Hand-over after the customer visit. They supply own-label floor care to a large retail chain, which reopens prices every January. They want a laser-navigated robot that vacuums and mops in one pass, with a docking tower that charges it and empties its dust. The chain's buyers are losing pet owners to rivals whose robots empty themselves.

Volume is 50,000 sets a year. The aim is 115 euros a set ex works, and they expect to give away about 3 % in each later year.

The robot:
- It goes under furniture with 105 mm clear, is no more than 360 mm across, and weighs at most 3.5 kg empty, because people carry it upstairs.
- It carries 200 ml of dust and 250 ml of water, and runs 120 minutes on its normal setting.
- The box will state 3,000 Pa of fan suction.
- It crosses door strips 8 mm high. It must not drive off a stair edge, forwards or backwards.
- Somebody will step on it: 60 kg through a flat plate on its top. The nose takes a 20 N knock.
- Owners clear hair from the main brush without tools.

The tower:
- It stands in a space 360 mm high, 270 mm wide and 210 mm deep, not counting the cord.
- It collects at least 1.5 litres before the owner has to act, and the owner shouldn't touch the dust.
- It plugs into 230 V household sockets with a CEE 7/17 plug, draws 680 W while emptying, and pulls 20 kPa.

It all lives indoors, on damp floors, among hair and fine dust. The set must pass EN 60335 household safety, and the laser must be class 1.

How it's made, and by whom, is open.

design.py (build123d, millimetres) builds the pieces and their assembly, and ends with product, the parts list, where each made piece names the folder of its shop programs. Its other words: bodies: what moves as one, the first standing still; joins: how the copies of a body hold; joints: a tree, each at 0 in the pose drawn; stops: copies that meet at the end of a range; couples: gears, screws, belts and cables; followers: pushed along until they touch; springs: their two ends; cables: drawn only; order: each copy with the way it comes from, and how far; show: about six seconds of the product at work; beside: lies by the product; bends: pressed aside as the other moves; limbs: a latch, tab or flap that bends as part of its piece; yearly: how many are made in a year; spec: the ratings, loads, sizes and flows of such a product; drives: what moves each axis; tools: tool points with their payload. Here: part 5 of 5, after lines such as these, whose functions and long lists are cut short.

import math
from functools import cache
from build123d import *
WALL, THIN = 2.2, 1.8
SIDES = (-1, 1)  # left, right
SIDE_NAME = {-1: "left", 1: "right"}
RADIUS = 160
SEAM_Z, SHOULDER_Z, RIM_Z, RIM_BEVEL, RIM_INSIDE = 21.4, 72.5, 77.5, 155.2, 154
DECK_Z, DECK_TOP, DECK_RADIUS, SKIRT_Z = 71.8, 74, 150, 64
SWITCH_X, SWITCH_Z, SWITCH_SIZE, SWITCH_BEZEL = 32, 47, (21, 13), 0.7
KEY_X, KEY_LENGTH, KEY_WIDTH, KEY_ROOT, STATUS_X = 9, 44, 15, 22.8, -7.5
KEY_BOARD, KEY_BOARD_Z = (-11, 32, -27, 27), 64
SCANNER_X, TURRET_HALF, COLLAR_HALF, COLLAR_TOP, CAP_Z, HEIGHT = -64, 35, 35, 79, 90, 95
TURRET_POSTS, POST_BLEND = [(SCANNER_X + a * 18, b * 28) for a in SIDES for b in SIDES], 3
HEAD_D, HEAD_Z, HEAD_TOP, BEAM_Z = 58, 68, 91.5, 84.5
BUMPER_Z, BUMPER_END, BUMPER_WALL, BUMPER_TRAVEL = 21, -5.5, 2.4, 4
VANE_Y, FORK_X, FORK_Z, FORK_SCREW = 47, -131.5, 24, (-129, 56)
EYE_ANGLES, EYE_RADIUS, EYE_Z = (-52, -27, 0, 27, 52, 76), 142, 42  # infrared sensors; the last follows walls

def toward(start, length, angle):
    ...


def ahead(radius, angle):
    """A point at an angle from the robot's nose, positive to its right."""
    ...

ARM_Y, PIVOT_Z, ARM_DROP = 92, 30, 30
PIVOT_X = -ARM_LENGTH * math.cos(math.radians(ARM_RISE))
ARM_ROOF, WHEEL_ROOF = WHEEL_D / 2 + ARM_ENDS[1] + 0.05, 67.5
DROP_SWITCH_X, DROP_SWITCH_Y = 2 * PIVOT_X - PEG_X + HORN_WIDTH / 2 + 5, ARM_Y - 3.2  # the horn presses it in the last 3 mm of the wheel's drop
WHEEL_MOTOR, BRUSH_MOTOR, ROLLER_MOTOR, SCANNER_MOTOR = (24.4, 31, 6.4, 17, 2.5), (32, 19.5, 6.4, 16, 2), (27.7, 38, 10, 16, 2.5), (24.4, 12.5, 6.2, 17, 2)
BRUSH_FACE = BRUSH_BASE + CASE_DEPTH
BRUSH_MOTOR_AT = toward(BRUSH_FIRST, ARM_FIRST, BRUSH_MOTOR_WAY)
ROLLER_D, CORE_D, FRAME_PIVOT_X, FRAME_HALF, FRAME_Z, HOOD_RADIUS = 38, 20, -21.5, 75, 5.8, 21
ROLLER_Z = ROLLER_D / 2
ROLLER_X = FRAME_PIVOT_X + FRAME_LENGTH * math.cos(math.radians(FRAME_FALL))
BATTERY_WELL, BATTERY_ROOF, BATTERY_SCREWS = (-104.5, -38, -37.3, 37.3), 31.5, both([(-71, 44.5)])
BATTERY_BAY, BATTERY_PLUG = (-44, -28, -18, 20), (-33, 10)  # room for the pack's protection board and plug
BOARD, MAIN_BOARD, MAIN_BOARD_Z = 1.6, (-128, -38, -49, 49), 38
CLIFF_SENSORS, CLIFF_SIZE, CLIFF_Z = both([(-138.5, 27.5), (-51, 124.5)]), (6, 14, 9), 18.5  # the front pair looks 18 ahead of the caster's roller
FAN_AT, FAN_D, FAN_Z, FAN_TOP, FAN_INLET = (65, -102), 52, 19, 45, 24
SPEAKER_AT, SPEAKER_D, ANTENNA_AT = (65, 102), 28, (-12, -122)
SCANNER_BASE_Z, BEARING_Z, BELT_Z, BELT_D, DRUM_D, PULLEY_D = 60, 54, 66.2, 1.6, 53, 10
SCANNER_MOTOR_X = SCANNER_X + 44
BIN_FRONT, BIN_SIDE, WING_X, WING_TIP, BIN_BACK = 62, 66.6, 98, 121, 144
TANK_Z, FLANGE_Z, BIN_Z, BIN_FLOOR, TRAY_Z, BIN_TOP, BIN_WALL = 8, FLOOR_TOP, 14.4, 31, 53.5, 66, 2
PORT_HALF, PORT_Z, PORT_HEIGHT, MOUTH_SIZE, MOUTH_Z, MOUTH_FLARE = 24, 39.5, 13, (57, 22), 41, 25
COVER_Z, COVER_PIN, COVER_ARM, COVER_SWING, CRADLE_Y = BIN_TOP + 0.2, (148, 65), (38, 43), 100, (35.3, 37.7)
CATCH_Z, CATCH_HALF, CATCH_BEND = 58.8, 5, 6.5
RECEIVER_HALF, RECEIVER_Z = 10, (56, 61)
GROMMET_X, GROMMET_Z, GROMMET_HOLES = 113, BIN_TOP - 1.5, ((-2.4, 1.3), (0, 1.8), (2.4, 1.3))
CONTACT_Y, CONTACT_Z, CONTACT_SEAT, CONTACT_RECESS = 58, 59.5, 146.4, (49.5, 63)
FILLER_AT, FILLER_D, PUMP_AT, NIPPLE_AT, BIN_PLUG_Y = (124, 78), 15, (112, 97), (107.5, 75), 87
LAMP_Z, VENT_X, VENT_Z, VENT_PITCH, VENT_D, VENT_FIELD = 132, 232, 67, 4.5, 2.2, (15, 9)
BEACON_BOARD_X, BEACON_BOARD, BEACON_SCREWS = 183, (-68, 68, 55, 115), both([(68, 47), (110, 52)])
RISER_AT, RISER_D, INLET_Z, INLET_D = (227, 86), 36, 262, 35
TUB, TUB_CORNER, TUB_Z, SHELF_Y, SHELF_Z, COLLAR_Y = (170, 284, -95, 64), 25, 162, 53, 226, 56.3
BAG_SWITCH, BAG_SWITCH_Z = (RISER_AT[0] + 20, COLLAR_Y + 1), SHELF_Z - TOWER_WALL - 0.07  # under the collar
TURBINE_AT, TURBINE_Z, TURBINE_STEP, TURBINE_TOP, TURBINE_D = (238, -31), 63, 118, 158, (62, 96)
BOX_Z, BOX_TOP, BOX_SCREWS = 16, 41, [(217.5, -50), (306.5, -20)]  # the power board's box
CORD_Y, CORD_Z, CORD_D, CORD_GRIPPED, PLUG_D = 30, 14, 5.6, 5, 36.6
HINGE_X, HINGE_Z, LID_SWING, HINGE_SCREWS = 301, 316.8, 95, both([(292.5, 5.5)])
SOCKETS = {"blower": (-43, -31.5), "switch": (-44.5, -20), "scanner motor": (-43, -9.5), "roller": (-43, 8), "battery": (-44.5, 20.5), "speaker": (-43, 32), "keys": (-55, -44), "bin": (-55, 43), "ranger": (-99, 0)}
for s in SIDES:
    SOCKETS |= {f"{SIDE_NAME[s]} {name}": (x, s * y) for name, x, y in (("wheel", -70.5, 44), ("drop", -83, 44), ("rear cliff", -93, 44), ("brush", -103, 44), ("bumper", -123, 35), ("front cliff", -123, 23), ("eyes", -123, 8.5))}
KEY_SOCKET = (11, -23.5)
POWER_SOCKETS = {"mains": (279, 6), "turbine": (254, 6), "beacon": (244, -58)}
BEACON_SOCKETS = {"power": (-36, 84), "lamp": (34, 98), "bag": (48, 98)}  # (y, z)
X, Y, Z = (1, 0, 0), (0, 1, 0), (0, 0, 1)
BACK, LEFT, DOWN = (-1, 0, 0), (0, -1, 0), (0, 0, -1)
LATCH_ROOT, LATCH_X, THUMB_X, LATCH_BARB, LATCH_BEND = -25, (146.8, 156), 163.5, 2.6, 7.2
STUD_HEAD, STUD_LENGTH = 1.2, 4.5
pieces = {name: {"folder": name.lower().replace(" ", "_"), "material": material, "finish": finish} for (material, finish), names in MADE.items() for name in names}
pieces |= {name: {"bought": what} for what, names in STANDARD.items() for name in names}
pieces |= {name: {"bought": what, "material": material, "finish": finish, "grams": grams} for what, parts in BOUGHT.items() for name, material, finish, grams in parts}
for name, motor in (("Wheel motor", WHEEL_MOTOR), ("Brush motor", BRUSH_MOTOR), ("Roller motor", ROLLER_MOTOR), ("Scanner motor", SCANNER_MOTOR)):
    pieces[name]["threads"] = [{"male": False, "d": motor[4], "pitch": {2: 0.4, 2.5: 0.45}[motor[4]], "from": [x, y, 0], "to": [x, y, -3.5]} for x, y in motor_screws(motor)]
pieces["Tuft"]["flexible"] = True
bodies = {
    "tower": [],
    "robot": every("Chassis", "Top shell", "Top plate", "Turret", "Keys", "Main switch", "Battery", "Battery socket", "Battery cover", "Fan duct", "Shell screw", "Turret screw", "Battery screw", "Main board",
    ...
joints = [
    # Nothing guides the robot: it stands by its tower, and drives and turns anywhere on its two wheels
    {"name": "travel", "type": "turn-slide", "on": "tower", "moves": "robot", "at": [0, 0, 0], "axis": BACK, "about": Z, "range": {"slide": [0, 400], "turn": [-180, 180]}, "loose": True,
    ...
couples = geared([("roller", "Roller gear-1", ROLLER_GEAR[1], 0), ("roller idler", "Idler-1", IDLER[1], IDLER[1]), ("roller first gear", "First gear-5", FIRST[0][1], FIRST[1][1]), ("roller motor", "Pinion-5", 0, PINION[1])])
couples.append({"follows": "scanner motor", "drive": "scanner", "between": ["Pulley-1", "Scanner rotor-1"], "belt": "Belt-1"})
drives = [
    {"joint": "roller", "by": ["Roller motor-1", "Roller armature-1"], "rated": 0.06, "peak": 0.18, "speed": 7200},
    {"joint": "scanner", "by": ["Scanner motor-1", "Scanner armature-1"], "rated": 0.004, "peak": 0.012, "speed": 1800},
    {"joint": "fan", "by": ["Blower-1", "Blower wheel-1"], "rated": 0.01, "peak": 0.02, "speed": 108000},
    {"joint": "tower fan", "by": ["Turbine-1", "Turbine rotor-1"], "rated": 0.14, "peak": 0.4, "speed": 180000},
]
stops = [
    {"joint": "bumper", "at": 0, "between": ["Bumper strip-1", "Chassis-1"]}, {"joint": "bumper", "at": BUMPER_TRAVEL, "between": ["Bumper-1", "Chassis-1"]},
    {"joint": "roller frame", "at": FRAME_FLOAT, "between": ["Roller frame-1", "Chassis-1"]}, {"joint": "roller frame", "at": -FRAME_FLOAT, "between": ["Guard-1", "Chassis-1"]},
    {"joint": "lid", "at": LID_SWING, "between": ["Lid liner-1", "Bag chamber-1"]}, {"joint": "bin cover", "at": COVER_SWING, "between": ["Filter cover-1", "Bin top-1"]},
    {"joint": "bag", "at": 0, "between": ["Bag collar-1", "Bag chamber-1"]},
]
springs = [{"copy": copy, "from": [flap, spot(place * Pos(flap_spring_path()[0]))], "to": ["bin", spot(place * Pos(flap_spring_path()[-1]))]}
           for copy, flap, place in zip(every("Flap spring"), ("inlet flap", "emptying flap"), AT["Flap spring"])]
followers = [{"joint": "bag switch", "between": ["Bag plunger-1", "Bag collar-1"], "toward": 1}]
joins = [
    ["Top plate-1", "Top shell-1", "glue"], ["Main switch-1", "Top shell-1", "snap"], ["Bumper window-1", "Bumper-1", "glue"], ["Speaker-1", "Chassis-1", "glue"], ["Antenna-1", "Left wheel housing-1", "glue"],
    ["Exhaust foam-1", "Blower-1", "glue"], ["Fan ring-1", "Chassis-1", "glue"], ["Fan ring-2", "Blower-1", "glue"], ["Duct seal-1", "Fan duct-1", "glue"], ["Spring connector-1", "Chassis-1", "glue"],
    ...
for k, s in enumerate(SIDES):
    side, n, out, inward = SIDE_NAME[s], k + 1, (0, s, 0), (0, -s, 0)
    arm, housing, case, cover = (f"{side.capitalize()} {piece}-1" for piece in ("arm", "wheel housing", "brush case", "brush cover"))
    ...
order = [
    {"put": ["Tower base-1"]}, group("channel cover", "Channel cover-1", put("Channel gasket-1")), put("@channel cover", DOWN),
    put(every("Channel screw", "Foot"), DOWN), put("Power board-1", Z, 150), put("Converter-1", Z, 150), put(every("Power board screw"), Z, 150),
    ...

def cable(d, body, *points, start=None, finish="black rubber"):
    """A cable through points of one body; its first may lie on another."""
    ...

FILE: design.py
def lead(d, socket, *points, start=None, finish="black rubber", aside=0):
    """A lead of the robot, plugged from above into its socket on the main board. Heavy leads are single cores that lie side by side; the others are sleeved."""
    points = [*points, *((*SOCKETS[socket], MAIN_BOARD_Z + BOARD + z) for z in (3, 0))]
    return cable(d, "robot", *((x, y + aside, z) for x, y, z in points), start=start, finish=finish)


def beacon_lead(d, socket, *points):
    return cable(d, "tower", *points, *((BEACON_BOARD_X + BOARD + x, *BEACON_SOCKETS[socket]) for x in (3, 0)))


def eye(angle):
    return (*ahead(EYE_RADIUS + 3.5, angle), EYE_Z + 9), (*ahead(EYE_RADIUS - 5, angle), EYE_Z + 11)


def grommet_way(k):
    return [(GROMMET_X + GROMMET_HOLES[k][0], BIN_SIDE + y, GROMMET_Z) for y in (-4, -1.2, 1.6)]


RED = "red rubber"
cables = [
    *(lead(d, "battery", (*BATTERY_PLUG, BATTERY_ROOF + WALL), (-32.6, 11, 39), (-32, 16, 46.5), (-33.8, 19.5, 52), (-38.3, 20.5, 54), (-42.7, 20.5, 52), (-44.4, 20.5, 47.5), finish=finish, aside=y)
      for d, finish, y in ((2, RED, -3.96), (2, "black rubber", 0), (1, "white rubber", 3.96))),
    # The top's four leads are long enough to be plugged in while it stands half open on its left edge.
    *(lead(2, "switch", (SWITCH_X + s * 2, -142 - s * 1.98, SWITCH_Z), (35 + s * 2, -136, 49), (41 + s * 1.2, -127, 54), (41 + s * 1.2, -105, 58), (34 + s, -78, 57), (-10, -30, 56), (-30, -22, 56), (-41, -20, 51.5),
           finish=RED, aside=s * 1.98) for s in SIDES),
    lead(2, "keys", (KEY_SOCKET[0], KEY_BOARD[2], 67), (13, -36, 66.5), (28, -43, 66), (47, -47, 65.5), (53, -58, 65), (44, -68, 65), (20, -69, 65), (-30, -64, 62), (-49, -58, 59), (-55, -48, 53)),
    lead(1.2, "scanner motor", (SCANNER_MOTOR_X, 0, 46.5), (-19, 1, 42.5), (-12, 6, 42), (-1, 12, 50), (14, 20, 57), (36, 22, 59), (47, 6, 60), (38, -11, 59.5), (14, -14, 58), (-4, -16, 52), (-20, -17, 48),
         (-34, -13, 51), (-41, -10, 50)),
    lead(1.2, "ranger", (SCANNER_X, 0, BEARING_Z - 1.2), (SCANNER_X - 1, 0, 49.5), (-71, -1, 47), (-87, -9, 50), (-102, -18, 57), (-112, -27, 65), (-128, -28, 67), (-139, -12, 67), (-139, 12, 67), (-128, 28, 67),
         (-113, 26, 66), (-104, 12, 58), (-100, 3, 51)),
    lead(2.4, "blower", (*toward(FAN_AT, FAN_D / 2, 150), 25), (37, -86, 30), (32, -82, 44), (23, -71, 52), (-15, -42, 52), (-34, -33, 53.5)),
    lead(2, "roller", (FRAME_PIVOT_X, FRAME_HALF - ROLLER_MOTOR[1] - 1, PIVOT_Z), (-21.5, 30, 31), (-23, 22, 38), (-28, 16, 48), (-35, 12, 52.5), (-41, 9, 50), start="roller frame", finish=RED),
    lead(1.6, "speaker", (SPEAKER_AT[0] - 9, SPEAKER_AT[1], 17), (53, 98, 26), (44, 90, 46), (30, 72, 53), (-12, 40, 54), (-35, 32, 53)),
    lead(2.8, "bin", (WING_X - 6, BIN_PLUG_Y + 4, 61), (70, 90, 60), (40, 78, 58), (-10, 62, 58), (-38, 57, 59), (-50, 51.5, 57), (-54.6, 44.6, 50)),
    lead(1.2, "left eyes", *eye(0), (-128, -6, 53)),
    lead(1.2, "right eyes", *eye(EYE_ANGLES[-1]), (-46, 133, 58), (-61, 124, 62), (-69, 110, 63), (-100, 88, 63), (-121, 58, 62), (-124, 38, 61), (-124.5, 18, 58)),
    cable(1.1, "robot", (ANTENNA_AT[0] - 20, ANTENNA_AT[1], WHEEL_ROOF + 2.6), (-44, -121, 70.4), (-62, -108, 68), (-86, -80, 65), (-100, -50, 61), (-101, -26, 52), (-100, -16, 47), (-100, -14, MAIN_BOARD_Z + BOARD + 2)),  # antenna
    cable(1, "scanner", (SCANNER_X - 7.3, 0, BEARING_Z + 6.5), (SCANNER_X - 6.5, 0, 64), (SCANNER_X - 6, 0, HEAD_Z)),  # the turning coil is fed by induction
    cable(1.2, "bin", (CONTACT_SEAT - STUD_LENGTH, CONTACT_Y, CONTACT_Z), (138, 58.6, 59.2), (130, 59.6, 59), (121, 58.4, 61), (116.6, 59.4, 63.4), *grommet_way(2), (114, 72, 63.8), (111, 80, 62), (107, 88, 62), (WING_X + 5, 89, 62), finish=RED),
    cable(1.7, "bin", (BIN_BACK, 0, sum(RECEIVER_Z) / 2), (142.2, 1.6, 58.7), (141, 7, 59.4), (141, 44, 61.5), (138, 53, 61.8), (130, 56.2, 61.8), (120, 55.6, 61.8), (114.6, 57.8, 62.2), *grommet_way(1), (112, 72, 64),
          (109, 79, 63.6), (105.6, 84.6, 63.6), (WING_X + 5, 86, 63.6), finish="grey rubber"),
    cable(1.2, "bin", (CONTACT_SEAT - STUD_LENGTH, -CONTACT_Y, CONTACT_Z), (139.9, -55.4, 59.8), (139.9, -49, 61), (141.4, -40, 62.4), (141.6, 0, 62.4), (142.6, 30, 58.4), (141, 50, 57.6), (133, 55, 58.6), (119, 54.4, 59),
          (112, 56.6, 60.6), *grommet_way(0), (109.6, 72, 63), (107, 79, 60.6), (105.4, 83.4, 59.4), (WING_X + 5, 85, 59.4)),
    cable(1.2, "bin", (PUMP_AT[0] - 4, PUMP_AT[1], BIN_FLOOR + 19), (108, 96.5, 55), (106, 95.5, 59.5), (WING_X + 5, 95, 61), finish=RED),
    cable(1.2, "bin", (PUMP_AT[0] - 3, PUMP_AT[1] + 3, BIN_FLOOR + 19), (108.5, 99.5, 55), (106.5, 98, 59.5), (WING_X + 5, 97, 61)),
    # The pump's air hose, 2 x 3.5 silicone, pushed over both nipples
    cable(3.5, "bin", (*PUMP_AT, BIN_FLOOR + 21), (111.9, 96.4, 54.6), (111.2, 93, 58.4), (110, 87, 59.4), (108.6, 80.5, 56.6), (107.7, 76, 51), (*NIPPLE_AT, 44), (*NIPPLE_AT, BIN_FLOOR + 7), finish="white rubber"),
    cable(CORD_D, "tower", (280.6, 6, BOX_Z + 2), (280.8, 11, BOX_Z + 2), (281.2, 17.6, BOX_Z + 2), (284.6, 24.6, 17), (291.5, 29, 15), (299, CORD_Y, CORD_Z), (310, CORD_Y, CORD_Z),
          (326, CORD_Y, CORD_Z), (332, 30.8, 14.3), (345.5, 38.5, 16), (351.5, 53, 18), (352, CORD_Y + 32, PLUG_D / 2)),
    cable(3.4, "tower", (TURBINE_AT[0], TURBINE_AT[1] + 12, 51), (238.5, -11, 51), (247, 2, 49.5), (264, 4, 47), (274, -12, 45), (268, -34, 44.5), (264, -56, 44.5), (278, -70, 44.5), (296, -62, 46), (303, -36, 56),
          (303, 0, 76), (299, 40, 86), (290, 72, 76), (278, 88, 54), (264, 76, 34), (255, 52, 24), (254, 32, 19), (254, 21, BOX_Z + 2), (*POWER_SOCKETS["turbine"], BOX_Z + 2), finish=RED),
    beacon_lead(3, "power", (244, -65, 16.4), (244, -71, BOX_Z + 2), (244, -77, BOX_Z + 2), (241.5, -85, 21), (234, -88, 30), (222, -79, 44), (207, -63, 58), (199, -49, 73), (195.5, -39.5, 82)),
    beacon_lead(1.6, "lamp", (163, 0, LAMP_Z), (170, 2, LAMP_Z), (186, 17, 127), (195, 30, 109)),
    beacon_lead(1.6, "bag", (*BAG_SWITCH, SHELF_Z - 9), (247, 58, 206), (256, 72, 186), (266, 88, 156), (264, 94, 116), (256, 76, 84), (236, 56, 76), (212, 56, 92), (200, 74, 124), (192, 88, 160), (178, 86, 168),
                (174, 74, 148), (190, 60, 122), (197, 52, 106), (193, 48.6, 99.4)),
]
for s in SIDES:
    side, mine = SIDE_NAME[s], lambda *points: [(x, s * y, z) for x, y, z in points]
    cables += [
        lead(2.4, f"{side} wheel", *mine((PIVOT_X, ARM_Y - WHEEL_MOTOR[1] - 4, PIVOT_Z), (-55.5, 54, 29.5), (-61, 49.5, 28.5), (-70, 50, 29.5), (-77, 56, 39), (-79, 59.5, 48), (-77, 55, 55), (-72, 47, 52)), start=f"{side} arm"),
        lead(1.6, f"{side} brush", *mine((*BRUSH_MOTOR_AT, BRUSH_FACE + BRUSH_MOTOR[1] + 1), (-103.6, 65, 58), (-103.3, 57, 60), (-103, 48, 55)), finish=RED),
        lead(1.4, f"{side} drop", *mine((DROP_SWITCH_X, DROP_SWITCH_Y - 6.4, 59), (-40, 77, 58.5), (-52, 70, 58), (-72, 66, 59.5), (-82, 58, 59), (-83.5, 49, 54))),
        lead(1.6, f"{side} rear cliff", *mine((-51, 122, CLIFF_Z + CLIFF_SIZE[2]), (-51.5, 121, 42), (-56, 117, 57), (-70, 109, 60), (-88, 90, 59), (-92, 62, 59), (-92.8, 49, 54))),
        lead(1.6, f"{side} front cliff", *mine((*CLIFF_SENSORS[1], CLIFF_Z + CLIFF_SIZE[2]), (-138, 27, 36), (-136, 25, 46), (-131, 23.5, 52), (-125, 23, 50))),
        lead(1.4, f"{side} bumper", *mine((FORK_X, 43, FORK_Z + 11), (-132.5, 42.5, 44), (-130, 40, 50), (-125, 36.5, 49))),
        lead(1.2, f"{side} eyes", *eye(s * EYE_ANGLES[3]), *mine((-120.5, 48, 55), (-121, 18, 53.5))),
        lead(1.2, f"{side} eyes", *eye(s * EYE_ANGLES[4]), *mine((-88, 96, 56), (-112, 72, 60), (-118.5, 52, 59), (-117, 34, 58), (-115, 14, 55), (-119, 9, 51)))]

product = {
    "name": "Robot vacuum and mop with self-emptying tower",
    "yearly": 50000,
    "pieces": pieces, "bodies": bodies, "joins": joins, "joints": joints, "couples": couples, "drives": drives, "stops": stops, "springs": springs, "followers": followers, "cables": cables, "order": order,
    "limbs": [{"name": "bin latch", "of": "Bin top-1", "box": [[LATCH_X[0] - 0.6, LATCH_ROOT + 0.5, BIN_TOP + 0.1], [THUMB_X + 1, 8.6, BIN_TOP + 5]], "at": [LATCH_X[0], LATCH_ROOT + 0.5, BIN_TOP + 1], "axis": BACK, "range": [0, LATCH_BEND]},
              {"name": "cover catch", "of": "Filter cover-1", "box": [[BIN_FRONT - 3, -CATCH_HALF - 1, CATCH_Z - 2], [BIN_FRONT, CATCH_HALF + 1, COVER_Z - 0.1]], "at": [BIN_FRONT - 1.3, 0, COVER_Z - 0.1], "axis": Y, "range": [0, CATCH_BEND]},
              *({"name": f"{SIDE_NAME[s]} key", "of": "Keys-1", "box": [[0, min(0, s * 23), KEY_BOARD_Z], [KEY_ROOT, max(0, s * 23), RIM_Z]], "at": [KEY_ROOT, s * 6.5, DECK_Z - 1], "axis": LEFT, "range": [0, 3]}
                for s in SIDES)],
    "bends": [["Outlet sleeve-1", "Bin-1"], ["Mouth seal-1", "Bin-1"]],
    "beside": ["Mains plug-1"],
    "show": [
        {"move": {"scanner": 540, "tower fan": 1800, "emptying flap": 60}, "seconds": 1},
        {"move": {"scanner": 720, "emptying flap": 0}, "seconds": 0.4},
        {"move": {"travel.slide": 260, "left wheel": 451, "right wheel": 451, "caster roller": 1655, "left brush": 720, "right brush": 720, "roller": -1440, "scanner": 1800, "fan": 3600, "inlet flap": 60},
         "seconds": 2, "steady": True},
        {"move": {"travel.turn": 60, "left wheel": 238, "right wheel": 664, "caster": 90, "left brush": 1200, "right brush": 1200, "roller": -2400, "scanner": 2520, "fan": 6000}, "seconds": 1.3, "steady": True},
        {"move": {"lid": LID_SWING, "bumper": BUMPER_TRAVEL, "left brush": 1680, "right brush": 1680, "roller": -3360, "scanner": 3240, "fan": 8400}, "seconds": 1.3}],
    "tools": [{"on": "Bin-1", "at": [110, 0, BIN_FLOOR], "payload_kg": 0.25}],  # a full tank
    "spec": {
        "size": [None, None, 320], "grams": 5800, "volts": 230, "watts": 680,  # robot 3.1 kg and tower 2.7 kg
        "loads": [{"on": "Bumper-1", "newtons": 20, "way": X, "at": [-RADIUS, 0, BUMPER_Z + 12]},
                  *({"on": "Turret-1", "newtons": 148, "way": DOWN, "at": [x, y, HEIGHT]} for x, y in TURRET_POSTS)],  # 60 kg on a flat plate, which the four posts share
        "flows": [{"of": "air", "bar": 0.03, "in": [ROLLER_X + 19.5, 0, ROLLER_Z + 6], "out": [BIN_FRONT + 25, 0, PORT_Z], "open": {"inlet flap": 70}, "bore": 8},
                  {"of": "air", "bar": 0.2, "in": [BIN_BACK - 20, 0, PORT_Z], "out": [RISER_AT[0], SHELF_Y - 25, INLET_Z], "open": {"emptying flap": 70}, "bore": 12}]},
}
